**Hand-over note: visit to a car-body welding line**

The customer is replacing the spot-welding stations on its body line and wants a floor-standing, six-axis welding robot arm. Other body shops have asked for the same, so plan for 1,500 arms a year.

**The work**
- It carries 200 kg at the flange. The welding guns have their centre of mass up to 250 mm in front of the flange, close to its axis.
- Reach is 2,410 mm from the vertical turning axis to the wrist centre.
- Fixtures stand all round the arm, so there must be no blind sector.
- The three main axes reach at least 85°/s, the wrist axes at least 120°/s.
- It returns to a weld spot within 0.4 mm.
- The line runs three shifts, with a short move every few seconds, among weld spatter and grinding dust.

**What it must fit**
- The floor plates are already laid. They take eight M24 bolts, in a pair on each of four sides, 455 mm from the centre and 184 mm apart. Two 20 mm pins stand 476 mm left and right of the centre.
- The guns need a flange to ISO 9409-1-125-6-M10.
- Our cabinet runs on three-phase 400 V. Its two cables arrive behind the foot and end in a size 24B power connector and a 12-pole M23 data connector.
- The whole arm weighs no more than 1,400 kg, because of the hall's lifting gear.
- Fitters must be able to change any motor in the cell without opening a gear.

**Money and means**
- Works cost should stay under €28,000 without the cabinet.
- We have the usual machine builder's shop: machining, gear cutting, grinding, sheet metal, welding, painting and assembly. Suppliers cover forging, all common kinds of casting, plastics, rubber, extrusions, electronics, hydraulics and drive components.

**Design reasoning**

## What 200 kg does to each joint

The worst case is the arm stretched out level. The gun's centre lies 210 + 250 = 460 mm beyond the wrist centre.

- **Shoulder (A2):** the payload alone asks 200 × 9.81 × 2.46 m = 4,830 N m. With the arm's own weight I estimate 9,100 N m.
- **Elbow (A3):** the payload asks 200 × 9.81 × 1.46 m = 2,860 N m.
- **Wrist roll and bend (A4, A5):** 200 × 9.81 × 0.46 m = 900 N m.
- **Turning axis (A1):** no weight to lift, but I estimate a tilting moment of 13 kN m at rest and 20 kN m when A2 pulls at its peak.

For reach, the shoulder sits 410 mm in front of A1. Upper arm and forearm are 1,000 mm each, the forearm's centre line 45 mm above the elbow: 410 + 1,000 + 1,001 = 2,411 mm.

## Four choices that set the layout

| Question | Chosen | Alternative at the brief's limits | Why it loses |
|---|---|---|---|
| Relieving the shoulder | Gas-loaded pulling cylinder | Iron weight 0.6 m behind the shoulder | Removing 4,900 N m takes 4,900 / (9.81 × 0.6) = 832 kg; the arm would pass 1,400 kg |
| | | Stronger motor | 9,100 / (182 × 0.86) = 58 N m, a third motor size and a far larger reducer |
| Place of the wrist motors | Rear of the forearm | In the wrist | Moving 36 kg forward by 1.29 m adds 456 N m; the elbow would need 3,660 of its 3,700 |
| End stop of A1 | Block that slides 58 mm each way | Fixed block | Block and lug take 64 mm at radius 249, or 15°; only ±172° remains |
| Main bodies | Sand castings | Welded plate | Welding, stress relief and extra machining recur 1,500 times a year; a pattern is paid once |

The cylinder has a 63 mm bore and a 36 mm rod, so 2,099 mm² pull. At 125 bar that is 26.2 kN. With the link fully forward its lever is 209 mm, which gives 5.5 kN m. Near upright the lever almost vanishes. With the link leaning back, the cylinder pulls forward together with the outstretched payload; that is A2's worst case, at an estimated 3,800 N m.

## Six axes from two motors

Two motor sizes serve all six axes, and one pinion serves the three main ones. The cost aim decides this. Cycloidal reducers stand at the joints, so slack in belts and bevel gears is divided by 90 or 125.

| Axis | Needed at rest, N m | Motor × ratio × efficiency | Rated / peak, N m | Speed |
|---|---|---|---|---|
| A1 | – | 27 × 182 × 0.86 | 4,200 / 11,000 | 97°/s |
| A2 | 3,800 with cylinder | 27 × 182 × 0.86 | 4,200 / 11,000 | 97°/s |
| A3 | 3,200 | 27 × 183 × 0.86, capped by the reducer | 3,700 / 9,300 | 97°/s |
| A4, A5 | 920 | 11 × 125 × 0.8 | 1,100 / 2,700 | 144°/s |
| A6 | small | 11 × 90 × 0.8, capped by the reducer | 600 / 1,500 | 200°/s |

A1's reducer is a size larger than A2's because of the tilt. Its output bearings are bought for 20 kN m, and 39 for a moment.

Friction carries torque through the reducers' screws. The tightest joint is A4's carrier: 12 M10 at 38 kN on a 50 mm radius, at a friction of 0.15, hold 3.4 kN m against 2.7.

## Three shafts through one forearm

The wrist motors stand 160 mm apart. The middle one drives a 20 mm shaft directly. The outer two drive tubes round it through toothed belts. A4's hollow reducer lets the inner two pass. The wrist is a closed unit that plugs onto the three splined ends.

A3's motor stands opposite the link, and its 28 mm pinion shaft crosses beneath the 48 mm outer tube. The 45 mm offset leaves 45 − 24 − 14 = 7 mm between them.

The inner shaft is free for 730 mm and whirls at about 4,500 rpm (solid steel, 20 mm, simply supported). It runs at 3,000.

A counterweight bends round the motors. It weighs about 92 kg at 0.4 m and takes some 360 N m off A3. Without it A3 would have only 4% to spare.

## Bodies, shafts and covers

| Pieces | Material | Process | What it asks of the shape |
|---|---|---|---|
| Base, column, link arm, cylinder eyes | Ductile iron | Sand cast, milled | Draft, cores, 3 mm on machined faces |
| Forearm, wrist housings, electrical boxes | Aluminium A356 | Sand cast, milled | Blended walls, openings for cores |
| Counterweight | Cast iron | Sand cast, milled | A cored channel in the heavy section |
| Pinions, wrist input shafts, bend shaft, balancer pins | 16MnCr5 | Turned, case-hardened, ground | Grinding allowance on seats and races |
| Tubes, cross shafts, muffs, motor pulleys, tool flange, stop and piston rods | 42CrMo4 | Turned; splined, ground or chromed as needed | Run-out necks behind splines |
| Other pulleys, cartridges, trunnion, idlers, trailing stop | C45 | Turned or milled | Grooves open to one side |
| Cylinder barrel, manifold | S355 | Turned; milled | Ports reached by straight drills |
| Drum covers, tray, guide, guard | DC01 sheet | Laser cut; all but the tray rolled or bent | Developable shapes |
| Lids, link cover, motor slides | S235 plate | Laser cut, tapped where needed | Thickness for the threads |

The link arm is a tapering box, 390 mm wide at the shoulder and 276 at the elbow. Its side walls grow from 13 to 32 mm toward the elbow. At the shoulder the rear wall grows to 50 mm, because it carries the cylinder's fork. I estimate 135 MPa there at A1's peak; strain gauges must confirm it. Sand-cast A356-T6 endures only some 60 MPa over millions of moves, so the link arm is cast in ductile iron of grade 600-3. A smooth bar of that endures some 250 MPa and a cast skin about two thirds of it, 167, which is 1.2 times my estimate. A fatigue calculation must still show that this is enough.

In iron the link arm weighs 133 kg, against 50 in aluminium. The 83 kg more, at about 0.45 m, put 370 N m on A2. With the link fully forward A2 holds 9,100 − 5,500 = 3,600 N m. Leaning back, the link's weight works against the payload, so 3,800 stays the worst case.

The main bought parts are motors, reducers, bevel gears, belts, accumulator, bearings, seals, buffers and connectors.

## A full turn without tearing the cables

The harness lies as a rolling loop in a channel between the drum covers and an inner guide ring. It rises through the platform and runs inside the hollow link arm. It leaves at the elbow and crosses the forearm's back to the motors. One converter board on the column reads all resolvers, so only one data cable goes down.

## Putting it together and getting a motor out

1. Fit stop, cable tray and guide to the base.
2. Lower the column with its reducer, and bolt it from inside the pedestal.
3. Add the link arm, then the forearm with its finished wrist.
4. Add the A3 motor and the counterweight.
5. Pin on the empty cylinder, then fill and charge it.
6. Fit harness, boxes and covers; fill the gears and zero the axes.

Each main motor slides off a keyed pinion that keeps its own bearing and oil seal. The wrist motors leave by splines or with their belt pulleys. The arm must be propped first, since the brake leaves with the motor. For A2, the cylinder's oil must be let off next: its 5,500 N m can lift the empty arm's 9,100 − 4,830 = 4,270.

## Check against the brief

- **200 kg, 250 mm ahead:** not shown yet; the closest axis is A2, with an estimated 3,800 of 4,200 N m at rest. That is under a tenth in hand, so A2's moment must be summed again from weighed parts, with the cylinder's gas cold and warm.
- **Reach:** met, 2,411 mm against 2,410.
- **No blind sector:** met by the stops, ±185° where ±180° is enough; the harness's bends are still open, see below.
- **Speed:** met, 97°/s on the main axes against 85, and at least 144°/s in the wrist against 120.
- **0.4 mm:** to be tested. At 2.87 m it equals 0.48 arcminutes, or 1.5° at the A1 motor, which a resolver reads easily. Reducer and arm stiffness decide the rest.
- **Three shifts:** to be tested, the link arm's root with strain gauges and a fatigue calculation, and the motors on the job. At 3,000 rpm the motors give only 55 to 58% of standstill torque continuously, so fast loaded moves draw on the peak. The motors' root-mean-square torque over the line's real cycle, and the life of reducers, bearings and belts in it, must be worked out before release.
- **Spatter and dust:** to be tested. Gears are sealed, but cables lie open on the forearm. A sleeve of silicone-coated glass cloth is closed round them when the harness is fitted; the model doesn't draw it.
- **Mass:** to be confirmed on the scales; specified at 1,203 kg. My piece-by-piece estimate is about a tenth higher, which leaves 1,400 − 1.1 × 1,203 = 77 kg, so the first arm is weighed.
- **Floor plate, tool flange, cabinet connectors:** met in pattern: eight 26 mm holes for M24, 455 mm out and 184 apart; six M10 on a 125 mm circle; size 24B and 12-pole M23. The pin holes, 476 mm out, are drawn 20 mm without play; their fit must be set from the laid pins' size and spacing.
- **Motor change:** met, but the 92 kg counterweight must come off before a wrist motor.
- **Cost:** not costed; suppliers' prices and our shop hours must be summed against the €28,000. Shared motors and pinions, sand castings and flat-cut covers serve it.

Weak spots, none of which I can accept as they stand:

- The buffers take about 200 J by estimate. The payload at full A1 speed holds ½ × 1,650 kg m² × 1.69² = 2.4 kJ, so the controller must brake first. In case it fails, a separate safety-rated monitor must cut the drives early enough for the brakes to stop the arm short of the buffers, and these holding brakes must be rated for the payload's energy and the arm's own. Still to be worked out are the arm's own energy, the brakes' torque and heat in such a stop, what the reducers take in it, and how far before each buffer the monitor must cut.
- Near the ends of travel the harness bends more tightly than 7.5 diameters. Its free lengths or holders must change until it no longer does.
- If the cylinder loses pressure, A2 needs 9,100 N m with the arm stretched out: under its peak, but over its rating. Even with friction helping, its motor must then give 9,100 × 0.86 / 182 = 43 N m at standstill; with a sound cylinder it never needs more than 3,800 / (182 × 0.86) = 24. So the controller stops the arm and sets the brakes when A2's motor gives more than its rated 27 N m at standstill, which spares a pressure switch and its cable. A2's brake must hold clearly more than 9,100 / 182 = 50 N m.
- The column's thick A2 plate may hold small voids; the first castings need X-raying, and any voids call for chills or feeders there.

The model below still lacks the brakes' rating, the safety-rated monitor, the stop on A2's motor torque and the eased harness. I won't release it before all four are settled, the motors' torque and the drives' life over the line's real cycle are worked out and suffice, and the fatigue calculation for the link arm's root holds.

design.py (build123d, millimetres) builds the pieces and their assembly, and ends with product, the parts list, where each made piece names the folder of its shop programs. Its other words: bodies: what moves as one, the first standing still; joins: how the copies of a body hold; joints: a tree, each at 0 in the pose drawn; after: joints that move first; stops: copies that meet at the end of a range; loops: pins that close a linkage; couples: gears, screws, belts and cables; followers: pushed along until they touch; springs: their two ends; cables: drawn only; order: each copy with the way it comes from, and how far; show: about six seconds of the product at work; stands: false if it is held, hung or bolted down; mounted: what a wall, door or bench holds; pushed: stays until it is moved on; yearly: how many are made in a year; spec: the ratings, loads, sizes and flows of such a product; drives: what moves each axis; tools: tool points with their payload; harnesses: wires and cables with their ends, holds and runs, cut to length. Part 1 of 6:

FILE: design.py
"""Six-axis floor-mounted welding arm: 200 kg at the flange, 2410 mm of reach."""

import functools
import math
from bisect import bisect
from collections import defaultdict, namedtuple
from itertools import accumulate

from build123d import *


# ---------------------------------------------------------------- axes
SHOULDER_X, SHOULDER_Z = 410, 865
LINK_LENGTH, FOREARM_LENGTH, FOREARM_OFFSET, HAND_LENGTH = 1000, 1000, 45, 210
POSE = {"A1": -9, "A2": -29, "A3": 48, "A4": 0, "A5": 68, "A6": 0}  # from link upright, forearm and hand level
TRAVEL = {"A1": (-185, 185), "A2": (-40, 93), "A3": (-210, 58), "A4": (-350, 350), "A5": (-120, 120), "A6": (-350, 350)}

# ---------------------------------------------------------------- shop standards
STOCK, DRAFT, LEAD = 3, 1.5, 0.5  # on machined faces of castings; degrees; lead-in chamfers
SLIP, TIGHT = 0.04, 0.02  # off a shaft that slides in; on a shaft that is pressed in
PRESSED, RACE, NEEDLE_PLAY = 0.012, 0.01, 0.03  # m5 under a hub and its bearing, which holds 48 N m or more by friction; h5 off a race; F8 inside a cup's needles
PILOT_PLAY = 0.15  # on a milled seat over 100 across, which takes a bought unit's pilot
CORD, RECESS = 2, (5.4, 1.5)  # static O-rings; their recess over the ring's bore, and its depth: squeezed by a quarter
WASHERS = {6: (6.4, 12, 1.6), 8: (8.4, 16, 1.6), 10: (10.5, 20, 2), 12: (13, 24, 2.5), 16: (17, 30, 3)}  # ISO 7089, 300 HV
# Screws are of class 12.9. They and the piston rod's threads go in with thread locker.
# Where they clamp a drive or a link of aluminium, and at the link arm's elbow, they have washers, and are drawn to 175 MPa under these: M8 to 24 kN, M10 to 38, M12 to 54, M16 to 80.
# Each wrist carrier is centred by its pilot and clocked by one diamond pin, which is relieved toward the pilot. The screws carry the torque by friction.
DOWEL, DOWEL_THREAD, DIAMOND = (8, 20), (4, 5), (1.5, 6)  # half is a p6 shank, tapped for a puller, and half an e8 head; its lands, and its width across the relief
PITCH = {3: 0.5, 4: 0.7, 5: 0.8, 6: 1, 8: 1.25, 10: 1.5, 12: 1.75, 16: 2, 20: 2.5, 24: 3}
CLEAR = {3: 3.4, 4: 4.5, 5: 5.5, 6: 6.6, 8: 9, 10: 11, 12: 13.5, 16: 17.5, 24: 26}
HEAD = {3: (5.5, 2.5), 4: (7, 3), 5: (8.5, 4), 6: (10, 5), 8: (13, 6), 10: (16, 8), 12: (18, 10), 16: (24, 14)}  # ISO 4762: head, key
DRILL_POINT = 140
SHAFT_CLIP = {17: (16.2, 1), 30: (28.6, 1.5), 40: (37.5, 1.75)}  # DIN 471: groove, thickness
BORE_CLIP = {40: (42.5, 1.75), 55: (58, 2), 75: (78, 2.5), 80: (83.5, 2.5)}  # DIN 472: groove, thickness
CLIP_PLAY = 0.1
Key = namedtuple("Key", "width height length sunk")
HUB_KEYS, LARGE_KEY = {17: Key(5, 5, 20, 3), **dict.fromkeys((30, 45), Key(6, 4, 20, 2.5))}, Key(8, 7, 28, 4)  # DIN 6885; the low form on tubes
# What plugs together in the wrist's drives has involute splines, which take a motor's peak of 29 N m at 30 MPa or less
SPLINE_MODULE, SPLINE_TEETH, SPLINE_PLAY = 0.8, {"A4": 57, "A5": 39, "A6": 19}, 0.04
SPLINE_D = {axis: round(SPLINE_MODULE * (teeth + 2), 1) for axis, teeth in SPLINE_TEETH.items()}
SPLINE_NECK, SPLINE_END, END_FLOAT = 9, 22, 1.5  # from a shoulder: the hob's run-out, and the shaft's end
PILOT_LONG, SNAP_AT, SNAP_WIRE, SNAP_PLAY = 18, 14.5, 1, 0.3  # past the spline: the bend shaft's pilot, and the DIN 7993 ring that holds it in its reducer
MUFF_RINGS = {"A5": 35, "A6": 13}  # O-rings keep the splines' grease in; the small one also takes up its muff's end float
MUFF_SEAT, MUFF_PILOT, MUFF_FIT = (33, 20), 18, 0.03  # the large muff is pressed on the middle tube and slides on the wrist's ground input shaft, each by this fit
SHIM, SHIMS = 0.5, {17: 24, 30: 42}  # DIN 988, a pack on each side of a mitre gear: leaves moved from one to the other shift it 0.5 either way, by tenths
Bearing = namedtuple("Bearing", "bore d width grams")
BEARINGS = {"6203": Bearing(17, 40, 12, 65), "3905": Bearing(25, 42, 13, 60), "6006": Bearing(30, 55, 13, 120), "6009": Bearing(45, 75, 16, 240), "2914": Bearing(70, 100, 19, 490), "2208": Bearing(40, 80, 28, 570)}
ROLLERS = {"2914": "full-complement cylindrical roller bearing NCF2914, static rating 110 kN", "2208": "sealed spherical roller bearing BS2-2208-2RS, static rating 90 kN"}
NEEDLES = {"HK1712": Bearing(17, 23, 12, 12), "HK3512": Bearing(35, 42, 12, 27)}
SHAFT_SEALS = {17: Bearing(17, 23, 3, 1), 35: Bearing(35, 42, 4, 4), 55: Bearing(55, 72, 8, 25), 80: Bearing(80, 100, 7, 40)}
CARTRIDGE_SEALS = {"6203": Bearing(22, 40, 7, 12), "6006": Bearing(35, 55, 7, 20)}  # DIN 3760, on the collar between two such bearings

# ---------------------------------------------------------------- motors and reducers
Motor = namedtuple("Motor", "square length plate pilot circle screw shaft bore depth nose key kg")
MAIN_MOTOR = Motor(192, 270, 15, 180, 215, 12, 45, 25, 46, 8, LARGE_KEY, 26)  # IEC 60072 flange FF215
WRIST_MOTOR = Motor(126, 215, 14, 110, 130, 8, 30, 17, 34, 4, None, 12)  # IEC 60072 flange FF130; its hollow shaft is splined
MOTOR_PILOT, SOCKET_D, SOCKET_RISE, SOCKET_REACH = 3.5, 26, 22, 25
# Along a reducer from its carrier's face: the case begins, its flange begins and ends, its pilot ends
Reducer = namedtuple("Reducer", "carrier body flange pilot begin near far length room case_ring carrier_ring planet pins kg")
Ring = namedtuple("Ring", "circle count screw")
BASE_GEAR = Reducer(360, 392, 440, 380, 12, 96, 122, 137, 48.5, Ring(416, 24, 12), Ring(300, 24, 12), 50, 62, 95)
MAIN_GEAR = Reducer(300, 328, 370, 316, 12, 86, 112, 127, 48.5, Ring(348, 16, 12), Ring(270, 16, 12), 50, 62, 62)
ELBOW_GEAR = Reducer(240, 280, 325, 284, 35, 44, 65, 109, 48.5, Ring(304, 16, 12), Ring(200, 16, 12), 38, 82, 42)
ROLL_GEAR = Reducer(140, 172, 212, 150, 12, 93, 115, 120, 62, Ring(188, 16, 8), Ring(100, 12, 10), 0, 125, 15)
BEND_GEAR = Reducer(146, 172, 212, 168, 3, 24, 42, 72, 36, Ring(192, 16, 8), Ring(124, 16, 8), 0, 125, 13)
HAND_GEAR = Reducer(112, 136, 190, 132, 7, 8, 24, 76, 36, Ring(153, 12, 8), Ring(98, 12, 8), 0, 90, 9)
THIRDS, PLANET_FACE, CRANK_D, CRANK_JOURNAL = (0, 120, 240), 10, 30, 16
MOTOR_STAND = 160  # from a main reducer to its motor's face
PILOT_DEPTH, CARRIER_GRIP = 6, 30
PINION_MODULE, PINION_TEETH, PINION_FACE, PINION_BACKLASH = 2.5, 17, (-49.5, -32), 0.1
PINION_BEARING, PINION_SEAL, PINION_KEY = 5, 20.5, 176  # from the reducer toward the motor
SEAL = Bearing(30, 47, 7, 16)  # DIN 3760

# ---------------------------------------------------------------- base
FOOT_RING, FOOT_RING_HIGH = (420, 465), 24
FOOT_R, FOOT_HIGH, FOOT_SPAN, LEG_WIDE, BASE_WALL = 452, 110, 58, 150, 11
FLOOR_PAD_R, FLOOR_PAD_LONG, FLOOR_PAD_WIDE, FLOOR_PAD_HIGH, FLOOR_GAP, FLOOR_BOLT = 500, 84, 260, 36, 4, (455, 92)
PEDESTAL_R = (215, 194)  # at the floor and at the top
# The A1 reducer stands on its carrier, and its case turns under the cheek's foot. Stretched out with 200 kg the arm tilts it by 13 kN m, and by 20 at the peak of A2.
A1_FACE, A1_OIL_ROOM, A1_TILT = 440, 17, (20, 39)  # the wall that holds the pinion; under it; kN m that the output bearings take, always and for a moment
PEDESTAL_TOP = A1_FACE - A1_OIL_ROOM - BASE_GEAR.length
A1_FLANGE, A1_RING_D = PEDESTAL_TOP + BASE_GEAR.far, 442  # where the column sits on the case
DRUM_R, DRUM_TOP, DRUM_SPAN, DRUM_SHEET, SHEET = 393, 452, (0.2, 160), 3, 2
DRUM_SCREWS, DRUM_SCREW_Z = (8, 68, 90, 112, 158), 122
TRAY_Z, TRAY_BORE, LOOP_R = 136, 580, 340
GUIDE_R, GUIDE_HIGH, GUIDE_SPAN = 314, 285, 359.9  # the inner wall of the cable loop's channel, a ring with a welded seam
GUIDE_TABS, GUIDE_TAB = range(15, 360, 30), 20  # they stand in slots of the tray, which hold it round and centred
CLAMP_R = 354  # both clamps of the loop stand in the middle of the channel, 12 clear of guide and drum
DRAIN_ANGLE, DRAIN_Z, DRAIN_RIB, FALL_PLUG = 135, 85, (214, 56, 40), (18, 1.5)  # the rib's radius, depth and width; the thread over its long drilling
POST_X, POST_Y, POST, POST_TOP = -398, 198, 40, 430
# The controller brakes each axis before its stops. These take the drive's peak torque (A1 45 kN, A2 59, A3 44, A5 20) at under 28 MPa on polyurethane, and about 200 J on A1 to A3.
# That covers jogging with wrong mastering, not a run at full speed; after such a crash the buffers are renewed and the axis is overhauled.
STOP_X, STOP_EAR, STOP_EAR_TOP, STOP_ROD_Z, STOP_ROD_D = 249, (116, 150), 404, (328, 378), 30
STOP_BLOCK, STOP_BUFFER, STOP_LUG = (50, 76, 130), (49, 20), (60, 40)
# The lug pushes the block's finger 81 over the middle of the rods. It would lock at a friction of 0.35 or more; its four lined bushes have 0.1 to 0.2 on the chrome.
STOP_FINGER, STOP_BUSH = (24, 33), (34, 20)  # thick and high; ISO 3547
Pad = namedtuple("Pad", "long wide high screw apart floor")
STOP_PAD, WRIST_PAD = Pad(80, 30, 25, 6, 50, 6), Pad(60, 24, 14, 5, 44, 4)
Case = namedtuple("Case", "long wide deep screw feet")
CONNECTOR_BOX = Case(450, 300, 112, 8, (2 * POST_Y, 200))
CONVERTER_BOX = Case(325, 120, 132, 6, (264, 56))
CONNECTOR_BOX_Z, BOX_WALL, BOX_FLOOR, BOX_CORNER, LID = 272, 5, 8, 12, 6
CONNECTOR_WINDOW, LID_EARTH_AT, BASE_EARTH_AT = (330, 240), (60, -30), (-382, 183, 388)
EARTH_FLAT = (64, 22, 75)  # milled down from the top of a post, on its inner side: a bare, square seat for the earth lug
POWER_SOCKET_AT, POWER_CUTOUT, POWER_SCREWS = (-100, -30), (112, 35), (130, 32)  # size 24B bulkhead housing
DATA_SOCKET_AT, DATA_CUTOUT, DATA_SCREWS = (-100, 50), 20, (19.8, 19.8)  # M23 square flange
BOARD, BOARD_HOLES, BOARD_Z = (220, 90, 1.6), [(x, y) for x in (-104, 0, 104) for y in (-35, 35)], 18
RESOLVER_PLUG_X, DATA_PLUG_X, PLUG_ROW_Y = {"A1": -92, "A2": -64, "A3": -36, "A4": 8, "A5": 34, "A6": 60}, 86, 24
GASKET, GASKET_WIDE, GASKET_ROUND, SPACER = 3, 9, 32, (6.4, 10, 2)  # the lid seats on spacers and squeezes the foam by a third
GLAND_Z, GLAND_D = 92, 32

# ---------------------------------------------------------------- column
PLATFORM_R, PLATFORM_Z, PLATFORM_THICK, PLATFORM_RIM = 455, 460, 12, 22
CHEEK_R, CHEEK_Y, CHEEK_WALL, CHEEK_FOOT = 280, (-120, 200), 11, (138, 425)
CORE_DRAFT, DECK_BLEND, CHEEK_ROUND = 1, 18, 4
CORE_LEAN = math.tan(math.radians(CORE_DRAFT))
RIB, RIB_ANGLES = 8, (0, 45, 90, 135, 180, 202.5, 225, 247.5, 270, 315)
HUB_D, HUB_BORE, HUB_PLATE_D, HUB_RELIEF = 212, 176, 332, 230
CARRIER_SEAL, ELBOW_SEAL, OIL_PORT_R, OIL_PORT_D = 248, 66, 118.5, 8  # O-rings that lie against their recess's wall, between ports and bolts
CHEEK_BEADS, CHEEK_BOSSES, CHEEK_BOSS_R = (52, -30), (112.5, 292.5), 205  # round the cheek, from straight ahead
BEAD_Y, CHEEK_BOSS, TUB_PAD = 110, (56, 32, 60), (140, 210)  # where a bead is thickest; outside, hole and height; the flat for the rating plate
TUB_TOP, TUB_SIDE, TUB_WALL, TUB_LIP = 727, -168, 12, 8
CORNER_POST = (104, -80)  # x and y to which the post between tub and cheek reaches
EYE_BOLT, TUB_EYE = 20, (-80, 166)  # threads for DIN 580 eye bolts, which lift the whole robot
PIVOT_X, PIVOT_Z, BALANCER_Y, BRACKET_R, BRACKET_Y = -390, 752, -240, 58, -110
CONVERTER_AT = (-190, -186, 600)
RING_D, RING_SCREWS = (380, 520), Ring(500, 4, 6)
HOSE_AT, HOSE_LEAN, HOSE_HOLE, HOSE_HOLE_D = (315, -250, 585), 24, (268, -222), 104
LOOP_END_ANGLE, LOOP_END_Z = -14, 450
BUFFER_Y, BUFFER_AT = -156, (205, 185)  # A2: where the link's rear and front edges meet the pads

# ---------------------------------------------------------------- link arm
LINK_IN, LINK_OUT, LINK_RIM, LINK_WALL = -135, -320, -195, 13
LINK_R, LINK_CHAMFER, LINK_ROUND = (195, 138), (80, 66), 18
LINK_MOUTH, LINK_SCOOP = 10, (116, 190)  # where the outer face begins; radii of the opening round the elbow
LINK_RUN_OUT = (840, 1090)  # the side walls sink from the outer face to the elbow's hub
NECK_TAPER, LINK_NECK = (640, 900), (32, 30)  # along the link, side walls and floor thicken to these
ROOT_TAPER, LINK_ROOT = (260, 90), (50, 24, 22)  # toward the shoulder the rear wall, which carries the balancer's fork, the front wall and the outer wall thicken to these
A2_FACE, A3_FACE = LINK_IN + MAIN_GEAR.far, -165  # the carriers' faces
LEVER, EAR_R, EAR_IN, EAR_OUT, FORK_GAP = (-210, -47), 45, -180, -300, 46
HATCH_Z, HATCH, HATCH_WINDOW, HATCH_SCREWS = 537, (136, 126), (100, 70), (116, 106)
ELBOW_STOP_R, ELBOW_STOP_WIDE, ELBOW_STOP_HIGH, ELBOW_STOP_Y, A3_ZERO_R = 214, 50, 32, -117, 188
ELBOW_LUG, FIXTURE_HOLES = 36, [(95, z) for z in (400, 520, 640)]  # behind each pad; the link is slung and clamped by these, which stay empty because the counterweight sweeps its inner face
DRESS_Z, DRESS_HOLES, DRESS_BOSS = 310, (60, 80), (28, 3)  # four M10 bosses on the outer face, which nothing sweeps, take a dress pack's holder

# ---------------------------------------------------------------- balancer, measured from its rear pivot
BARREL, BARREL_D, BARREL_BORE, BARREL_SCREWS = (80, 395), 100, 63, Ring(83, 4, 10)
EYE_WIDE, EYE_PLATE, ROD_EYE_R, ROD_EYE_SHANK = 40, 20, 52, 78
# Each eye turns on a spherical roller bearing. The rod's floats in the link's fork. The cylinder's lies between two thrust collars,
# which keep it on its pin and the accumulator upright, and let it tilt 36 minutes; the loaded pin leans 15
PIVOT_BEARING, COLLAR, EYE_PLAY = BEARINGS["2208"], (94, 12), 0.5
PIVOT_HALF = PIVOT_BEARING.width / 2 + COLLAR[1]
ROD_D, ROD_LENGTH, ROD_THREAD, PISTON_LONG = 36, 375, (24, 32), 52
U_CUP, U_CUP_GROOVE = (10, 7.5), 8  # outside less inside, and height
MANIFOLD_U, MANIFOLD_V, MANIFOLD_WIDE, GALLERY_U = (390, 455), (-55, 175), 110, 412
VESSEL_V, VESSEL_D, VESSEL_U, VESSEL_PORT = 141, 174, (80, 355), 22
GLAND_SEAT, GLAND_U, GLAND_NOSE, VALVE_V = 54, 426, 10, 66
BELLOWS_D, BELLOWS_FOLDS, WIPER = 76, 12, (44, 4)
CHROME, GLAND_PRESS, GLAND_PLAY = 0.02, 0.04, 0.1  # the rod is 36 over its chrome; pressing the gland in takes 0.03 of the play
GUARD, GUARD_BEND, GUARD_PATH = (44, 3), 6, [(456.5, 135), (456.5, 190), (330, 238), (120, 238), (78, 180)]
PIN_D, PIN_LONG, PIN_HEAD, PIN_SCREWS = 40, 163, (72, 6), Ring(57, 2, 6)

# ---------------------------------------------------------------- forearm and counterweight, measured from the elbow
REAR_FACE, FRONT_FACE, REAR_WALL, FOREARM_WALL = -185, 470, 18, 12
# x, underside, top, half width, fullness
FOREARM_ROWS = [(-186, -198, 286, 96, 6), (-105, -182, 262, 96, 6), (-20, -132, 240, 96, 5), (140, -108, 200, 96, 4.5), (300, -82, 163, 95, 3.4), (400, -56, 145, 93, 2.4), (455, -47, 137, 92, 2)]
ELBOW_BARREL_D, ELBOW_WALL = 338, A3_FACE + ELBOW_GEAR.length + 1
BULKHEAD, TUBE_BEARING = (-103, -75), -97
MOTOR_PITCH = 160
SIDE_CAP_AT, CAP_D, CAP_BORE = (345, 48), 82, 70
STOP_RIM = (14, 102)  # a curved rib from the elbow's two stop lugs to the hose holder's post: thick, and how far out; the cables pass over it
TOP_LUG, HOLDER_AT = (315, 205), (270, -215, 55)
TIE_PADS = [(110, 218), (-40, 254)]  # on the forearm's back
WEIGHT_BOLTS, WEIGHT_LUG = (90, 532), 45
# Half of the bow, from the forearm's axis: front end, heel, ear, notch; then crown and inside
WEIGHT_HALF, WEIGHT_CROWN, WEIGHT_INSIDE = [(REAR_FACE + STOCK, 296), (-445, 330), (-494, 300), (-494, 262), (-462, 244)], -505, (-418, 238)
WEIGHT_WIDE, WEIGHT_WALL = (170, 236), 48  # at the forearm and at the crown

# ---------------------------------------------------------------- wrist, measured from its centre
NECK_FLANGE, NECK_RING, NECK_PILOT, NECK_BORE = (200, 14), Ring(176, 16, 8), 140, 124
WAIST_D, NECK_D, NECK_BARREL, NECK_ROOM = 150, 216, (-474, -364), 190
NECK_REAR, A4_FACE = FRONT_FACE - FOREARM_LENGTH, -455
BODY_REAR, BODY_FLANGE = A4_FACE + ROLL_GEAR.far, 20
BODY_BLEND = (68, 17)  # the body flares into its flange: from this radius, by a fillet of this one
# x, link side, motor side, half height, fullness
BODY_ROWS = [(-332, -70, 70, 70, 2), (-290, -74, 71, 70, 2.6), (-235, -80, 75, 74, 3.2), (-185, -84, 112, 80, 4), (-135, -84, 133, 85, 7), (-60, -84, 133, 86, 14), (0, -84, 133, 86, 14)]
CROSS_X = {"A5": -260, "A6": -160}
CASE_FACE, CASE_R, CASE_RIM = -128, (68, 102), 19
COVER_DEEP, COVER_THICK, COVER_GRIP = 22, 6, 8
PRONG_IN, A5_FACE, PRONG_OUT, PRONG_R, BOLT_WELL = -64, 112, 136, 90, (146, 9)
PRONG_BLEND = 30  # the fillet in the root of the prong that carries the A5 reducer
SWING_DRUM = [(-62, 70), (-10, 100), (20, 106), (A5_FACE - BEND_GEAR.far, 106)]  # y, radius
A6_FACE = 194
HAND_CONE = [(50, 50), (80, 56), (120, 88), (A6_FACE - HAND_GEAR.far, 88)]  # x, radius
SWING_GAP, GEAR_ROOM = 3, 72
BEND_CAP_D, BEND_CAP_PILOT, PRONG_BORE, JACK_SCREW = 104, 50, 92, 10
RAM_X, RAM_BORE, RAM_CAP_D = -113, 40, 46  # a capped hole on the A4 axis in the fork's root
ROLL_NOSE, ROLL_INPUT, ROLL_SEAL, GREASE_PORT_R = (55, 80), 5, 76, 50  # the A4 input runs back through the neck's wall; O-ring under the carrier
BEND_PORT_R, BEND_PLUG_AT, HAND_PLUG_AT = 58, (22, 103), (103, 67)  # grease ways of A5 (y, z) and A6 (x, z)
FLANGE_D, FLANGE_THICK, TOOL_RING, TOOL_RECESS, TOOL_PIN = 160, 22, Ring(125, 6, 10), (80, 8), 10  # ISO 9409-1-125-6-M10
# Along a mitre gear's shaft from the cone's apex
MITRE_MODULE, MITRE_TEETH, MITRE_TOE, MITRE_BACKLASH, MITRE_ROOT = 2, 30, 0.76, 0.07, 0.6
SHAFT_TIP, MITRE_FRONT, MITRE_BACK, MITRE_KEY, MITRE_HUB = 19, 24, 46, 35, (46, 35)
MITRE_CLIP = MITRE_FRONT - SHIM
INNER_PULLEY, OUTER_PULLEY = 80, 107
DISH, PULLEY_SPACER = (56, 20), (17, 24, 6)  # the A6 cross pulley reaches this far back over its cartridge, so that the belt pulls 4.5 from the outer bearing
Cartridge = namedtuple("Cartridge", "spigot flange seat ring bearing outer")
SHORT_CARTRIDGE = Cartridge(66, 92, 76, Ring(79, 4, 5), "6203", INNER_PULLEY + DISH[1])
LONG_CARTRIDGE = Cartridge(66, 92, 92, Ring(79, 4, 5), "6203", OUTER_PULLEY)
TRUNNION = Cartridge(84, 108, 76, Ring(98, 6, 5), "6006", INNER_PULLEY)
CARTRIDGE_FLANGE, CARTRIDGE_LIP = 8, 4
# HTD 8M belts and pulleys
BELT_PITCH, BELT_WIDE, BELT_LAND, BELT_BACK, PULLEY_TEETH = 8, 15, 0.7, 1.6, 30
PULLEY_D = round(PULLEY_TEETH * BELT_PITCH / math.pi - 2 * BELT_LAND, 1)
PULLEY_LONG, PULLEY_RIM, BELT_MIDDLE, PULLEY_KEY, BELT_TOOTH = 29, 82, 18.5, 11, 2.4
GROOVE_DEEP, GROOVE_ROOT, GROOVE_FLARE, GROOVE_TIP = 3.6, 2.65, 7, 1  # ISO 13050 H8M: depth, root radius, degrees a flank, tip radius
IDLER_X, IDLER_TEETH, IDLER_THROW, IDLER_FOOT = -80, 24, 7, 6  # inside each wrist belt a toothed idler on an eccentric takes up 1.8 mm of its length or more
IDLER_D = round(IDLER_TEETH * BELT_PITCH / math.pi - 2 * BELT_LAND, 1)
IDLER_STUD, NUT = (70, 14), (10, 5.2)  # M6: its length, and how much is in the wrist; ISO 4032
SLIDE, SLIDE_SCREWS, BELT_SHIFT = (196, 128, 12), (164, 64), 2  # the A4 and A5 motors' plates slide this far in to take the belt, and out to tension it
ROLL_HUB = 22  # behind it the A4 pulley holds the middle tube's bearing
TUBE_PULLEY = {"A4": TUBE_BEARING, "A5": TUBE_BEARING - ROLL_HUB - BEARINGS["6006"].width}  # from the elbow

# ---------------------------------------------------------------- fittings
HOLDER_BORE, HOLDER_HIGH, HOLDER_SCREWS, HOLDER_FOOT = 43, 40, 74, (90, 30, 10)  # for conduit of size 34
SMALL_HOLDER_BORE, LOOP_CLAMP_BORE = 31, 37
TIE_MOUNT = (34, 16, 10)
PLUG_THREAD, SMALL_PLUG, GAUGE_THREAD = (16, 1.5), (10, 1), (12, 10)  # DIN 908 oil plugs; gauge cartridge
ZERO_PIN = 5  # passes a cartridge and drops into the next link when the axis stands at zero
ROLL_ZERO_R, HAND_ZERO_R, GAUGE_LUG = 120, 101, (26, 14)  # A4; A5 and A6
BONDED_SEALS = {12: (12.7, 18, 1.5), 16: (16.7, 24, 1.5), 22: (22.7, 30, 2)}


# ================================================================ places and features
WAYS = {"+X": ((1, 0, 0), (0, 1, 0)), "-X": ((-1, 0, 0), (0, 1, 0)), "+Y": ((0, 1, 0), (1, 0, 0)), "-Y": ((0, -1, 0), (1, 0, 0)), "+Z": ((0, 0, 1), (1, 0, 0)), "-Z": ((0, 0, -1), (1, 0, 0))}
FLIP = Rot(180, 0, 0)


def facing(way, x=0, y=0, z=0):
    """A place whose z looks the given way."""
    return Plane((x, y, z), WAYS[way][1], WAYS[way][0]).location


def up(z):
    return Pos(0, 0, z)


def turn(angle):
    return Rot(0, 0, angle)


def polar(r, angle):
    return r * math.cos(math.radians(angle)), r * math.sin(math.radians(angle))


def circle_of(ring):
    """A bolt ring's spots, half a step off the x axis."""
    return [polar(ring.circle / 2, (k + 0.5) * 360 / ring.count) for k in range(ring.count)]


def corners(long, wide, x=0, y=0):
    return [(x + i * long / 2, y + j * wide / 2) for i, j in ((1, 1), (-1, 1), (-1, -1), (1, -1))]


def spread(place, spots):
    return [place * Pos(x, y) for x, y in spots]


def point(place, x=0, y=0, z=0):
    return [round(v, 4) for v in (place * Pos(x, y, z)).position]


def heading(place, x=0, y=0, z=1):
    return [round(v, 7) for v in ((place * Pos(x, y, z)).position - place.position).normalized()]


SIDEWAYS = facing("-Y")  # sketches on it read (x, z)

# Machined features. Each stands at a place whose z looks at the tool.
CENTRE = [(0, 0)]
Facing = namedtuple("Facing", "at d inner high", defaults=(0, STOCK + 1))  # a round or ring-shaped face at z = 0
Flat = namedtuple("Flat", "at long wide high", defaults=(STOCK + 1,))  # an oblong face at z = 0
Seat = namedtuple("Seat", "at d depth cored lead", defaults=(0, LEAD))  # a bore that fits, with a flat floor
Groove = namedtuple("Groove", "at d width")  # for a circlip, from z = 0 upward
Holes = namedtuple("Holes", "at spots d depth well", defaults=(None,))  # well: (d, height) of a counterbore above z = 0
Taps = namedtuple("Taps", "at spots d depth pitch drilled well point", defaults=(None, None, None, DRILL_POINT))
Backface = namedtuple("Backface", "at entry reach angles", defaults=((),))  # a face at z = 0 that looks away: a disc cutter goes from one radius to the other, and all round or at the angles
FLAT_CORNER, BACK_CUTTER = 10, (80, 6)


def tap_drill(taps):
    """Diameter and depth of the hole under a thread."""
    pitch = taps.pitch or PITCH[taps.d]
    return round(taps.d - pitch, 2), taps.drilled or taps.depth + 3 * pitch


def revolved(outline):
    """A solid about z from (diameter, z) corners."""
    with BuildPart() as solid:
        with BuildSketch(Plane.XZ):
            with BuildLine():
                Polyline(*[(d / 2, z) for k, (d, z) in enumerate(outline) if (d, z) != outline[k - 1]], close=True)
            make_face()
        revolve(axis=Axis.Z)
    return solid.part


def drill_outline(d, depth, angle=DRILL_POINT):
    return [(d, -depth), (0, -depth - d / 2 / math.tan(math.radians(angle / 2)))]


def machine(*features):
    """Cuts machined features from the piece that is being built."""
    cutters = []
    for f in features:
        if isinstance(f, Flat):
            cutters.append(extrude(oblong(f.at, f.long, f.wide, FLAT_CORNER), amount=f.high, mode=Mode.PRIVATE))
            continue
        spots = getattr(f, "spots", CENTRE)
        if isinstance(f, Backface):
            inner, outer = (max(0, 2 * f.reach * (not f.angles) + side * BACK_CUTTER[0]) for side in (-1, 1))
            outline, spots = [(inner, 0), (outer, 0), (outer, -BACK_CUTTER[1]), (inner, -BACK_CUTTER[1])], [polar(f.reach, angle) for angle in f.angles] or CENTRE
        elif isinstance(f, Facing):
            outline = [(f.inner, 0), (f.d, 0), (f.d, f.high), (f.inner, f.high)]
        elif isinstance(f, Seat):
            outline = [(0, 0), (f.d + 2 * f.lead, 0), (f.d, -f.lead), (f.d, -f.depth), (0, -f.depth)]
        elif isinstance(f, Groove):
            outline = [(0, 0), (f.d, 0), (f.d, f.width), (0, f.width)]
        else:
            outline = [(0, f.well[1]), f.well, (f.well[0], 0), (f.d, 0)] if f.well else [(0, 1), (f.d, 1)]
            d, depth = tap_drill(f) if isinstance(f, Taps) else (f.d, f.depth)
            outline += [(f.d, -f.depth), (d, -f.depth), *drill_outline(d, depth, getattr(f, "point", DRILL_POINT))]
        cutter = revolved(outline)
        cutters += [place * cutter for place in spread(f.at, spots)]
    if cutters:
        add(cutters, mode=Mode.SUBTRACT)


def threads_of(*features):
    """The tapped holes among the features, as the product lists them."""
    return [{"male": False, "d": f.d, "pitch": f.pitch or PITCH[f.d], "from": point(place), "to": point(place, z=-f.depth)} for f in features if isinstance(f, Taps) for place in spread(f.at, f.spots)]


def stud_thread(d, start, end, pitch=None):
    return [{"male": True, "d": d, "pitch": pitch or PITCH[d], "from": [0, 0, start], "to": [0, 0, end]}]


def oblong(place, long, wide, radius):
    with BuildSketch(Plane(place)) as sketch:
        RectangleRounded(long, wide, radius)
    return sketch.sketch


def figure(place, points, radius=0):
    """A polygon with round corners."""
    if sum(a[0] * b[1] - a[1] * b[0] for a, b in zip(points, [*points[1:], points[0]])) < 0:
        points = points[::-1]
    with BuildSketch(Plane(place)) as sketch:
        Polygon(*points, align=None)
        if radius:
            fillet(sketch.vertices(), radius)
    return sketch.sketch


def pear(place, r1, r2, apart):
    """Two circles along x and their tangents."""
    angle = math.degrees(math.acos((r1 - r2) / apart))
    (x1, y1), (x2, y2) = polar(r1, angle), polar(r2, angle)
    with BuildSketch(Plane(place)) as sketch:
        with BuildLine():
            ThreePointArc((x1, y1), (-r1, 0), (x1, -y1))
            Line((x1, -y1), (apart + x2, -y2))
            ThreePointArc((apart + x2, -y2), (apart + r2, 0), (apart + x2, y2))
            Line((apart + x2, y2), (x1, y1))
        make_face()
    return sketch.sketch


def boss(place, d, high, draft=0, mode=Mode.ADD):
    """A round boss or, subtracted, a cored hole, from the place along its z."""
    add(place * revolved([(0, 0), (d, 0), (d - 2 * high * math.tan(math.radians(draft)), high), (0, high)]), mode=mode)


# Turned pieces: (diameter, z) corners of the outside and of the bore with z rising, grooves as (diameter, from, to), keyways as (key, shaft, z), splines as (teeth, from, to)
Turning = namedtuple("Turning", "outside bore grooves bore_grooves keyways splines", defaults=((),) * 5)


def stepped(start, *steps, bore=False):
    """The corners of steps (diameter, to z), with a lead-in on every edge that stands out."""
    side, out = -1 if bore else 1, []
    for k, (d, end) in enumerate(steps):
        proud = [j not in range(len(steps)) or side * (d - steps[j][0]) > 3 * LEAD for j in (k - 1, k + 1)]
        out += [(d - side * 2 * LEAD, start), (d, start + LEAD)] if proud[0] else [(d, start)]
        out += [(d, end - LEAD), (d - side * 2 * LEAD, end)] if proud[1] else [(d, end)]
        start = end
    return out


def clip_groove(sizes, face, way):
    """The groove of a circlip that bears on a face and lies on that side of it."""
    return (sizes[0], *sorted((face, face + way * (sizes[1] + CLIP_PLAY))))


def splined(turning, *ends):
    """Adds a neck and a spline for each (size, shoulder, way)."""
    necks = [(round(SPLINE_MODULE * (SPLINE_TEETH[size] - 2.5) - 0.1, 1), *sorted((shoulder, shoulder + way * SPLINE_NECK))) for size, shoulder, way in ends]
    return turning._replace(grooves=[*turning.grooves, *necks], splines=[(SPLINE_TEETH[size], *sorted(shoulder + way * z for z in (SPLINE_NECK, SPLINE_END))) for size, shoulder, way in ends])


def turned(turning, *features):
    with BuildPart() as piece:
        add(revolved([*turning.outside, *(turning.bore[::-1] or [(0, turning.outside[-1][1]), (0, turning.outside[0][1])])]))
        for d, start, end in turning.grooves:
            add(revolved([(d, start), (d + 16, start), (d + 16, end), (d, end)]), mode=Mode.SUBTRACT)
        for d, start, end in turning.bore_grooves:
            boss(up(start), d, end - start, mode=Mode.SUBTRACT)
        for key, d, z in turning.keyways:
            with BuildSketch(Plane(facing("+X", d / 2 - key.sunk, 0, z))):
                SlotOverall(key.length, key.width, rotation=90)
            extrude(amount=key.height, mode=Mode.SUBTRACT)
        for spline in turning.splines:
            cut_teeth(*spline, SPLINE_MODULE, SPLINE_PLAY)
        machine(*features)
    return piece.part


def keyway_reach(key, bore):
    return bore / 2 + key.height - key.sunk + 0.2


def hub_keyway(key, bore, start, end):
    add(Solid.make_box(keyway_reach(key, bore), key.width, end - start, Plane((0, -key.width / 2, start))), mode=Mode.SUBTRACT)


def spline_bore(size):
    return math.floor(SPLINE_D[size] - 3 * SPLINE_MODULE + 0.3)


def spline_section(size):
    """The corners of the broach for a splined hub."""
    teeth = SPLINE_TEETH[size]
    flank = gap_flank(SPLINE_MODULE, teeth, 0, 4)[1:]
    return [tuple(point(turn(k * 360 / teeth), x, side * y)[:2]) for k in range(teeth) for side in (-1, 1) for x, y in flank[::side]]


def hub_spline(size, start, end):
    extrude(figure(up(start), spline_section(size)), amount=end - start, mode=Mode.SUBTRACT)


def cast_section(x, y0, y1, high, fullness, steps):
    """A rounded outline across x, y0 to y1 wide at the parting, from which both halves lean in."""
    y, half, edges = (y0 + y1) / 2, (y1 - y0) / 2, []
    lean = math.tan(math.radians(DRAFT)) * high
    turns = [k * math.pi / 400 for k in range(401)]
    rise = [math.sin(t) ** (2 / fullness) if 0 < k < 400 else 0 for k, t in enumerate(turns)]
    for top in (high, -high):
        fine = [Vector(x, y + (half - lean * r) * math.copysign(abs(math.cos(t)) ** (2 / fullness), math.cos(t)), top * r) for t, r in zip(turns, rise)]
        run = [0, *accumulate((b - a).length for a, b in zip(fine, fine[1:]))]
        spots = [(bisect(run, run[-1] * k / steps) - 1, run[-1] * k / steps) for k in range(1, steps)]
        points = [fine[0], *(fine[i] + (fine[i + 1] - fine[i]) * ((s - run[i]) / (run[i + 1] - run[i])) for i, s in spots), fine[-1]]
        ways = [Vector(0, -lean, way * top).normalized() * (run[-1] / steps) for way in (1, -1)]
        edges.append(Edge.make_spline(points, ways, parameters=list(range(steps + 1)), scale=False))
    return Wire(edges)


def flowing(rows, wall=0, count=14, steps=12):
    """A smooth solid along x through rows, lofted at even steps on curves that never overshoot them; with a wall, the room inside."""
    rows = [(x, y0 + wall, y1 - wall, high - wall, fullness) for x, y0, y1, high, fullness in rows]
    rates = [[(v - u) / (b[0] - a[0]) for u, v in zip(a, b)] for a, b in zip(rows, rows[1:])]
    slopes = [rates[0], *([2 * p * q / (p + q) if p * q > 0 else 0 for p, q in zip(a, b)] for a, b in zip(rates, rates[1:])), rates[-1]]
    sections = []
    for i in range(count):
        x = rows[0][0] + (rows[-1][0] - rows[0][0]) * i / (count - 1)
        k = min(bisect([r[0] for r in rows], x), len(rates)) - 1
        h = rows[k + 1][0] - rows[k][0]
        t = (x - rows[k][0]) / h
        sections.append(cast_section(*[(1 + 2 * t) * (1 - t) ** 2 * a + t * (1 - t) ** 2 * h * p + t * t * (3 - 2 * t) * b + t * t * (t - 1) * h * q for a, b, p, q in zip(rows[k], rows[k + 1], slopes[k], slopes[k + 1])], steps))
    return Solid.make_loft(sections)


def machined(casting, features):
    with BuildPart() as piece:
        add(casting)
        machine(*features)
    return piece.part


# ================================================================ features that the joints share
def motor_spots(motor):
    return circle_of(Ring(motor.circle, 4, motor.screw))


def motor_seat(place, motor, depth, cored, well=None):
    return [Seat(place, motor.pilot + PILOT_PLAY, depth, cored), Taps(place, motor_spots(motor), motor.screw, motor.screw + 13, well=well)]


def ring_recess(face, bore, cored=0):
    return Seat(face, bore + RECESS[0], RECESS[1], cored, 0)


def case_seat(face, gear, cored=0):
    """The seat of a reducer's pilot, with an O-ring's recess at its mouth."""
    return [ring_recess(face, gear.pilot, cored), Seat(face * up(-RECESS[1]), gear.pilot + PILOT_PLAY, gear.length - gear.far + 1 - RECESS[1], cored)]


def pinion_seats(wall):
    """Bearing, circlip and seal of a main pinion; the wall's z looks at the motor."""
    bearing, (groove, clip) = BEARINGS["6006"], BORE_CLIP[55]
    mouth, floor = wall * FLIP, PINION_BEARING + bearing.width
    return [
        Holes(mouth, CENTRE, 36, CARRIER_GRIP + 8),
        Seat(mouth, bearing.d, floor, 36),
        Seat(mouth * up(-floor), SEAL.d, PINION_SEAL + SEAL.width - floor, 36),
        Groove(mouth * up(-PINION_BEARING), groove, clip + CLIP_PLAY),
    ]


def pad_taps(place, pad):
    return Taps(place, corners(pad.apart, 0)[:2], pad.screw, 2 * pad.screw + 2)


def dowel_place(face, ring):
    """Between two screws of a ring."""
    return face * Pos(ring.circle / 2, 0)


def dowel_seat(face, ring, depth=DOWEL[1] / 2):
    return Seat(dowel_place(face, ring), DOWEL[0], depth, lead=0)


def holder_taps(place, depth=15):
    return Taps(place, [(-HOLDER_SCREWS / 2, 0), (HOLDER_SCREWS / 2, 0)], 6, depth)


def gauge_tap(place, well=None):
    return Taps(place, CENTRE, GAUGE_THREAD[0], 21, drilled=27, well=well)


def gauge_lug(place, way):
    """A lug under a cartridge, which stands out the given way."""
    root = Plane((place * up(-GAUGE_LUG[1] / 2)).position, heading(place), WAYS[way][0]).location * up(-20)
    extrude(oblong(root, GAUGE_LUG[1] + 2 * STOCK - 1, GAUGE_LUG[0], 2), amount=31, taper=DRAFT)


def zero_hole(place):
    return Holes(place, CENTRE, ZERO_PIN, 8)


def plug_tap(place, drilled, sunk=8):
    return Taps(place, CENTRE, PLUG_THREAD[0], 15, PLUG_THREAD[1], drilled, (24, sunk))


def both_sides(x, y, z):
    """Places for an inlet above and an outlet below."""
    return [facing("+Z", x, y, z), facing("-Z", x, y, -z)]


def tie_tap(place):
    return Taps(place, CENTRE, 6, 11, well=(40, 8))


# ================================================================ base
QUARTERS = (0, 90, 180, 270)
FLOOR_PAD = Pos(FLOOR_PAD_R - FLOOR_PAD_LONG / 2, 0)
FLOOR_BOLTS = [tuple(point(turn(a), FLOOR_BOLT[0], side * FLOOR_BOLT[1])[:2]) for a in QUARTERS for side in (-1, 1)]
TRAY_PADS = [turn(a) * Pos(LOOP_R, 0, TRAY_Z) for a in QUARTERS]
DRUM_SCREW_PLACES = [turn(side * a) * facing("+X", DRUM_R, 0, DRUM_SCREW_Z) for side in (1, -1) for a in DRUM_SCREWS]
CONNECTOR_PLACE = facing("-X", POST_X, 0, CONNECTOR_BOX_Z)
TRAY_CLAMP = turn(QUARTERS[3]) * Pos(CLAMP_R, 0, TRAY_Z) * turn(90)
# Two plugged drillings lead the A1 oil from the sump down a rib to the drain. That looks out under the drum between two feet, where key, hose and pan get at it with all covers on
DRAIN_WAYS = [turn(DRAIN_ANGLE) * place for place in (facing("+X", DRAIN_RIB[0] + DRAIN_RIB[1] / 2 - 5, 0, PEDESTAL_TOP - 15), Pos(DRAIN_RIB[0], 0, PEDESTAL_TOP + PILOT_DEPTH))]
DRAIN = turn(DRAIN_ANGLE) * facing("+X", DRAIN_RIB[0] + DRAIN_RIB[1] / 2 - 1.5, 0, DRAIN_Z)
A1_BOLTS = facing("-Z", 0, 0, PEDESTAL_TOP - CARRIER_GRIP)  # reached through the hollow pedestal
TRAY_SCREW = [(-HOLDER_SCREWS / 2, 0)]  # inside the guide, out of the loop's track
BASE_EARTH = facing("-Y", *BASE_EARTH_AT)
A1_ZERO = (POST_X + POST / 2 - 6, POST_Y)
BASE_CUTS = [
    *[Flat(turn(a) * FLOOR_PAD * FLIP, FLOOR_PAD_LONG + 8, FLOOR_PAD_WIDE + 8) for a in QUARTERS],
    Seat(up(PEDESTAL_TOP + PILOT_DEPTH), BASE_GEAR.carrier + PILOT_PLAY, PILOT_DEPTH, HUB_RELIEF - 10),
    ring_recess(up(PEDESTAL_TOP), CARRIER_SEAL - CORD, HUB_RELIEF - 10),
    Holes(up(PEDESTAL_TOP), circle_of(BASE_GEAR.carrier_ring), CLEAR[12], CARRIER_GRIP + STOCK + 1),
    Facing(A1_BOLTS, BASE_GEAR.carrier_ring.circle + 24, BASE_GEAR.carrier_ring.circle - 24),
    *[Flat(pad, 124, 116) for pad in TRAY_PADS],
    *[Taps(pad, TRAY_SCREW, 6, 18) for pad in TRAY_PADS],
    holder_taps(TRAY_CLAMP, 18),
    Flat(Pos(BASE_EARTH_AT[0], BASE_EARTH_AT[1] - EARTH_FLAT[1] / 2, POST_TOP - EARTH_FLAT[2]), *EARTH_FLAT[:2], EARTH_FLAT[2] + 1),
    Holes(up(FLOOR_PAD_HIGH - 2), FLOOR_BOLTS, CLEAR[24], FLOOR_PAD_HIGH, (48, 6)),
    Holes(facing("-Z"), [(0, side * (FLOOR_PAD_R - 24)) for side in (-1, 1)], 20, FLOOR_PAD_HIGH + 2),  # locators
]
BASE_JIG_HOLES = [
    Taps(CONNECTOR_PLACE, corners(*CONNECTOR_BOX.feet), 8, 15),
    *[Taps(place, CENTRE, 6, 12) for place in DRUM_SCREW_PLACES],
    Holes(facing("-Y", STOP_X, -STOP_EAR[1]), [(0, z) for z in STOP_ROD_Z], STOP_ROD_D, 2 * STOP_EAR[1] + 1),
    Taps(DRAIN_WAYS[1], CENTRE, FALL_PLUG[0], 13, FALL_PLUG[1], PEDESTAL_TOP + PILOT_DEPTH - DRAIN_Z + 9, point=118),
    *[Taps(place, CENTRE, PLUG_THREAD[0], 13, PLUG_THREAD[1], deep) for place, deep in ((DRAIN_WAYS[0], 127), (DRAIN, 26))],
    Taps(BASE_EARTH, CENTRE, 6, 14),
    zero_hole(Pos(*A1_ZERO, POST_TOP)),
]


def foot_plan(outer, inset):
    """A foot seen from above: an arc of the rim and the leg that ties it to the pedestal."""
    with BuildSketch(Plane.XY.offset(FLOOR_GAP)) as plan:
        Polygon((2 * inset, 0), polar(600, -FOOT_SPAN / 2 + inset / 10), polar(600, FOOT_SPAN / 2 - inset / 10), align=None)
        Circle(outer - inset, mode=Mode.INTERSECT)
        Circle(LOOP_R + 15 + inset, mode=Mode.SUBTRACT)
        with Locations((PEDESTAL_R[1] - 10 + 4 * inset, 0)):
            Rectangle(LOOP_R - PEDESTAL_R[1] + 30 - 3 * inset, LEG_WIDE - 2 * inset, align=(Align.MIN, Align.CENTER))
        fillet(plan.vertices(), 16 - inset)
    return plan.sketch


def foot_room(wall):
    with BuildPart() as room:
        extrude(foot_plan(FOOT_R + 3, wall), amount=FOOT_HIGH - FLOOR_GAP - wall, taper=DRAFT)
        extrude(oblong(Pos(290, 0, FOOT_HIGH - 20), 132 - 2 * wall, LEG_WIDE - 12 - 2 * wall, 10), amount=TRAY_Z - FOOT_HIGH + 17 - wall, taper=DRAFT)
        for side in (-1, 1):
            boss(Pos(FLOOR_BOLT[0], side * FLOOR_BOLT[1], -STOCK), 84 + 2 * wall, TRAY_Z, -DRAFT, Mode.SUBTRACT)
    return room.part

@functools.cache
def base_casting():
    with BuildPart() as foot:
        extrude(foot_plan(FOOT_R + 3, 0), amount=TRAY_Z - FLOOR_GAP - 2, taper=DRAFT)
        add(revolved([(2 * DRUM_R, FOOT_HIGH), (2 * FOOT_R - 16, FOOT_HIGH), (2 * FOOT_R + 24, FOOT_HIGH - 20), (2 * FOOT_R + 24, TRAY_Z), (2 * DRUM_R - 1, TRAY_Z)]), mode=Mode.SUBTRACT)
        add(foot_room(BASE_WALL), mode=Mode.SUBTRACT)
        for side in (-1, 1):
            boss(Pos(FLOOR_BOLT[0], side * FLOOR_BOLT[1], FLOOR_PAD_HIGH), 84, FOOT_HIGH, -DRAFT, Mode.SUBTRACT)
        for high, draft in ((FLOOR_PAD_HIGH, 3), (-STOCK, 1)):
            extrude(oblong(FLOOR_PAD * up(FLOOR_GAP), FLOOR_PAD_LONG, FLOOR_PAD_WIDE, 24), amount=high - FLOOR_GAP, taper=draft)
        extrude(oblong(TRAY_PADS[0] * up(-4), 96, 96, 10), amount=4 + STOCK, taper=5)
    with BuildPart() as base:
        inner, outer = (2 * r for r in FOOT_RING)
        add(revolved([(inner, FLOOR_GAP), (outer, FLOOR_GAP), (outer - 2, FOOT_RING_HIGH - 6), (outer - 14, FOOT_RING_HIGH), (inner + 4, FOOT_RING_HIGH)]))
        add([turn(a) * foot.part for a in QUARTERS])
        low, top = (2 * r for r in PEDESTAL_R)
        add(revolved([(0, FLOOR_GAP), (low, FLOOR_GAP), (top, PEDESTAL_TOP + PILOT_DEPTH), (0, PEDESTAL_TOP + PILOT_DEPTH)]))
        extrude(oblong(turn(DRAIN_ANGLE) * Pos(DRAIN_RIB[0] - 8, 0, FLOOR_GAP), DRAIN_RIB[1] + 16, DRAIN_RIB[2] + 6, 10), amount=PEDESTAL_TOP + PILOT_DEPTH - FLOOR_GAP, taper=1)
        for side in (-1, 1):
            extrude(oblong(Pos(POST_X + POST / 2 - 6, side * POST_Y, FLOOR_GAP), POST + 8, POST + 8, 12), amount=POST_TOP - FLOOR_GAP, taper=1)
            extrude(oblong(CONNECTOR_PLACE * Pos(side * POST_Y, -8), POST + 28, CONNECTOR_BOX.wide + 24, 10), amount=12, mode=Mode.SUBTRACT)  # cored flat for the connector box
        with BuildPart():  # the trailing stop's two ears
            ear = [(100, 170), (175, 170), (STOP_X + 24, 280), (STOP_X + 24, STOP_EAR_TOP), (STOP_X - 54, STOP_EAR_TOP), (STOP_X - 54, 362), (164, PEDESTAL_TOP + 12), (164, PEDESTAL_TOP), (100, PEDESTAL_TOP)]
            extrude(figure(facing("-Y", 0, -STOP_EAR[0]), ear, 5), amount=STOP_EAR[1] - STOP_EAR[0])
            mirror(about=Plane.XZ)
            extrude(oblong(Pos(STOP_X - 46, 0, PEDESTAL_TOP - 2), 112, 2 * STOP_EAR[0] + 20, 4), amount=-16)
        roof = PEDESTAL_TOP - CARRIER_GRIP - STOCK
        add(revolved([(0, -STOCK), (low - 2 * BASE_WALL, -STOCK), (top - 2 * BASE_WALL + 10, roof - 30), (top - 44, roof), (0, roof)]), mode=Mode.SUBTRACT)
        boss(up(roof + BASE_WALL), HUB_RELIEF - 2, 40, -3, Mode.SUBTRACT)  # the oil sump
        boss(up(PEDESTAL_TOP + STOCK), BASE_GEAR.carrier - 8, 10, -10, Mode.SUBTRACT)
    return base.part


def make_base():
    return machined(base_casting(), BASE_CUTS + BASE_JIG_HOLES)


def make_left_drum_cover():
    with BuildPart() as cover:
        with BuildSketch(Plane.XZ.rotated((0, 0, DRUM_SPAN[0]))):
            with Locations((DRUM_R, FOOT_HIGH)):
                Rectangle(DRUM_SHEET, DRUM_TOP - FOOT_HIGH, align=Align.MIN)
        revolve(axis=Axis.Z, revolution_arc=DRUM_SPAN[1] - DRUM_SPAN[0])
        machine(*[Holes(place * up(DRUM_SHEET), CENTRE, CLEAR[6], 2 * DRUM_SHEET) for place in DRUM_SCREW_PLACES[: len(DRUM_SCREWS)]])
    return cover.part


def make_right_drum_cover():
    with BuildPart() as cover:
        add(make_left_drum_cover())
        mirror(about=Plane.XZ, mode=Mode.REPLACE)
    return cover.part


def make_cable_tray():
    with BuildPart() as tray:
        with BuildSketch():
            Circle(DRUM_R - 3)
            Circle(TRAY_BORE / 2, mode=Mode.SUBTRACT)
            with Locations(*[polar(LOOP_R - HOLDER_SCREWS / 2, a) for a in QUARTERS], *[tuple(point(TRAY_CLAMP, *spot)[:2]) for spot in holder_taps(None).spots]):
                Circle(CLEAR[6] / 2, mode=Mode.SUBTRACT)
            with Locations(*[turn(a) * Pos(GUIDE_R + SHEET / 2, 0) for a in GUIDE_TABS]):
                Rectangle(SHEET + 0.5, GUIDE_TAB + 1, mode=Mode.SUBTRACT)
        extrude(amount=SHEET)
    return tray.part


def make_loop_guide():
    with BuildPart() as guide:
        with BuildSketch(Plane.XZ):
            with Locations((GUIDE_R, -SHEET)):
                Rectangle(SHEET, GUIDE_HIGH + SHEET, align=Align.MIN)
        revolve(axis=Axis.Z, revolution_arc=GUIDE_SPAN)
        with BuildSketch():
            Circle(DRUM_R)
            with Locations(*[turn(a) * Pos(GUIDE_R, 0) for a in GUIDE_TABS]):
                Rectangle(10, GUIDE_TAB, mode=Mode.SUBTRACT)
        extrude(amount=-SHEET, mode=Mode.SUBTRACT)
    return guide.part


STOP_BOTTOM = STOP_ROD_Z[0] - 24
STOP_CUTS = [
    *[Seat(facing("-Y", 0, -STOP_BLOCK[1] / 2, z - STOP_BOTTOM), STOP_BUSH[0], STOP_BLOCK[1] + 1) for z in STOP_ROD_Z],
    *[Flat(facing(way, 0, side * (STOP_FINGER[0] / 2 + 20), STOP_BLOCK[2] - STOP_FINGER[1] + 24) * up(-0.5), 40, 48, STOP_BLOCK[0] / 2 + 2) for way in ("+X", "-X") for side in (-1, 1)],
]
BARE_STOP_ROD = STOP_ROD_D - SLIP - 2 * CHROME
STOP_ROD = Turning(stepped(-STOP_EAR[1] - 6, (BARE_STOP_ROD, STOP_EAR[1] + 6)), grooves=[clip_groove(SHAFT_CLIP[STOP_ROD_D], side * (STOP_EAR[1] + 1), side) for side in (-1, 1)])


def make_trailing_stop():
    with BuildPart() as block:
        Box(*STOP_BLOCK, align=(Align.CENTER, Align.CENTER, Align.MIN))
        machine(*STOP_CUTS)
    return block.part


def make_stop_rod():
    return turned(STOP_ROD)


# ================================================================ connector box and converter box
def lid_screws(box):
    return corners(box.long - 2 * BOX_CORNER, box.wide - 2 * BOX_CORNER)


def box_cuts(box):
    return [
        Flat(up(box.deep), box.long + 24, box.wide + 24),
        Taps(up(box.deep), lid_screws(box), 6, 14),
        Holes(up(BOX_FLOOR - 1), corners(*box.feet), CLEAR[box.screw], BOX_FLOOR + STOCK, (16, 3)),
        Flat(facing("-Z"), box.long + 24, box.wide + 24),
    ]


def box_casting(box):
    """An open box with a screw post in each corner."""
    rim = facing("-Z", 0, 0, box.deep + STOCK)
    with BuildPart() as shell:
        extrude(oblong(rim, box.long, box.wide, BOX_CORNER), amount=box.deep + 2 * STOCK, taper=1)
        with BuildSketch(Plane(rim)) as room:
            Rectangle(box.long - 2 * BOX_WALL, box.wide - 2 * BOX_WALL)
            with Locations(*lid_screws(box)):
                Rectangle(18, 18, mode=Mode.SUBTRACT)
            fillet(room.vertices(), 6)
        extrude(amount=box.deep + STOCK - BOX_FLOOR, taper=DRAFT, mode=Mode.SUBTRACT)
    return shell.part


def connector_box_casting():
    with BuildPart() as box:
        add(box_casting(CONNECTOR_BOX))
        extrude(oblong(up(-STOCK), *CONNECTOR_WINDOW, 20), amount=20, taper=3, mode=Mode.SUBTRACT)  # the harness's way into the drum
    return box.part


def converter_box_casting():
    with BuildPart() as box:
        add(box_casting(CONVERTER_BOX))
        for place in spread(up(BOX_FLOOR - 1), BOARD_HOLES):
            boss(place, 9, BOARD_Z + STOCK - BOX_FLOOR, 3)
    return box.part


GLAND_PLACE = facing("+X", CONVERTER_BOX.long / 2 - 1.5, 0, GLAND_Z)
CONNECTOR_BOX_CUTS = box_cuts(CONNECTOR_BOX)
CONVERTER_BOX_CUTS = [*box_cuts(CONVERTER_BOX), Taps(up(BOARD_Z), BOARD_HOLES, 3, 8, well=(12, 4)), Taps(GLAND_PLACE, CENTRE, GLAND_D, 9, 1.5, well=(42, 3))]
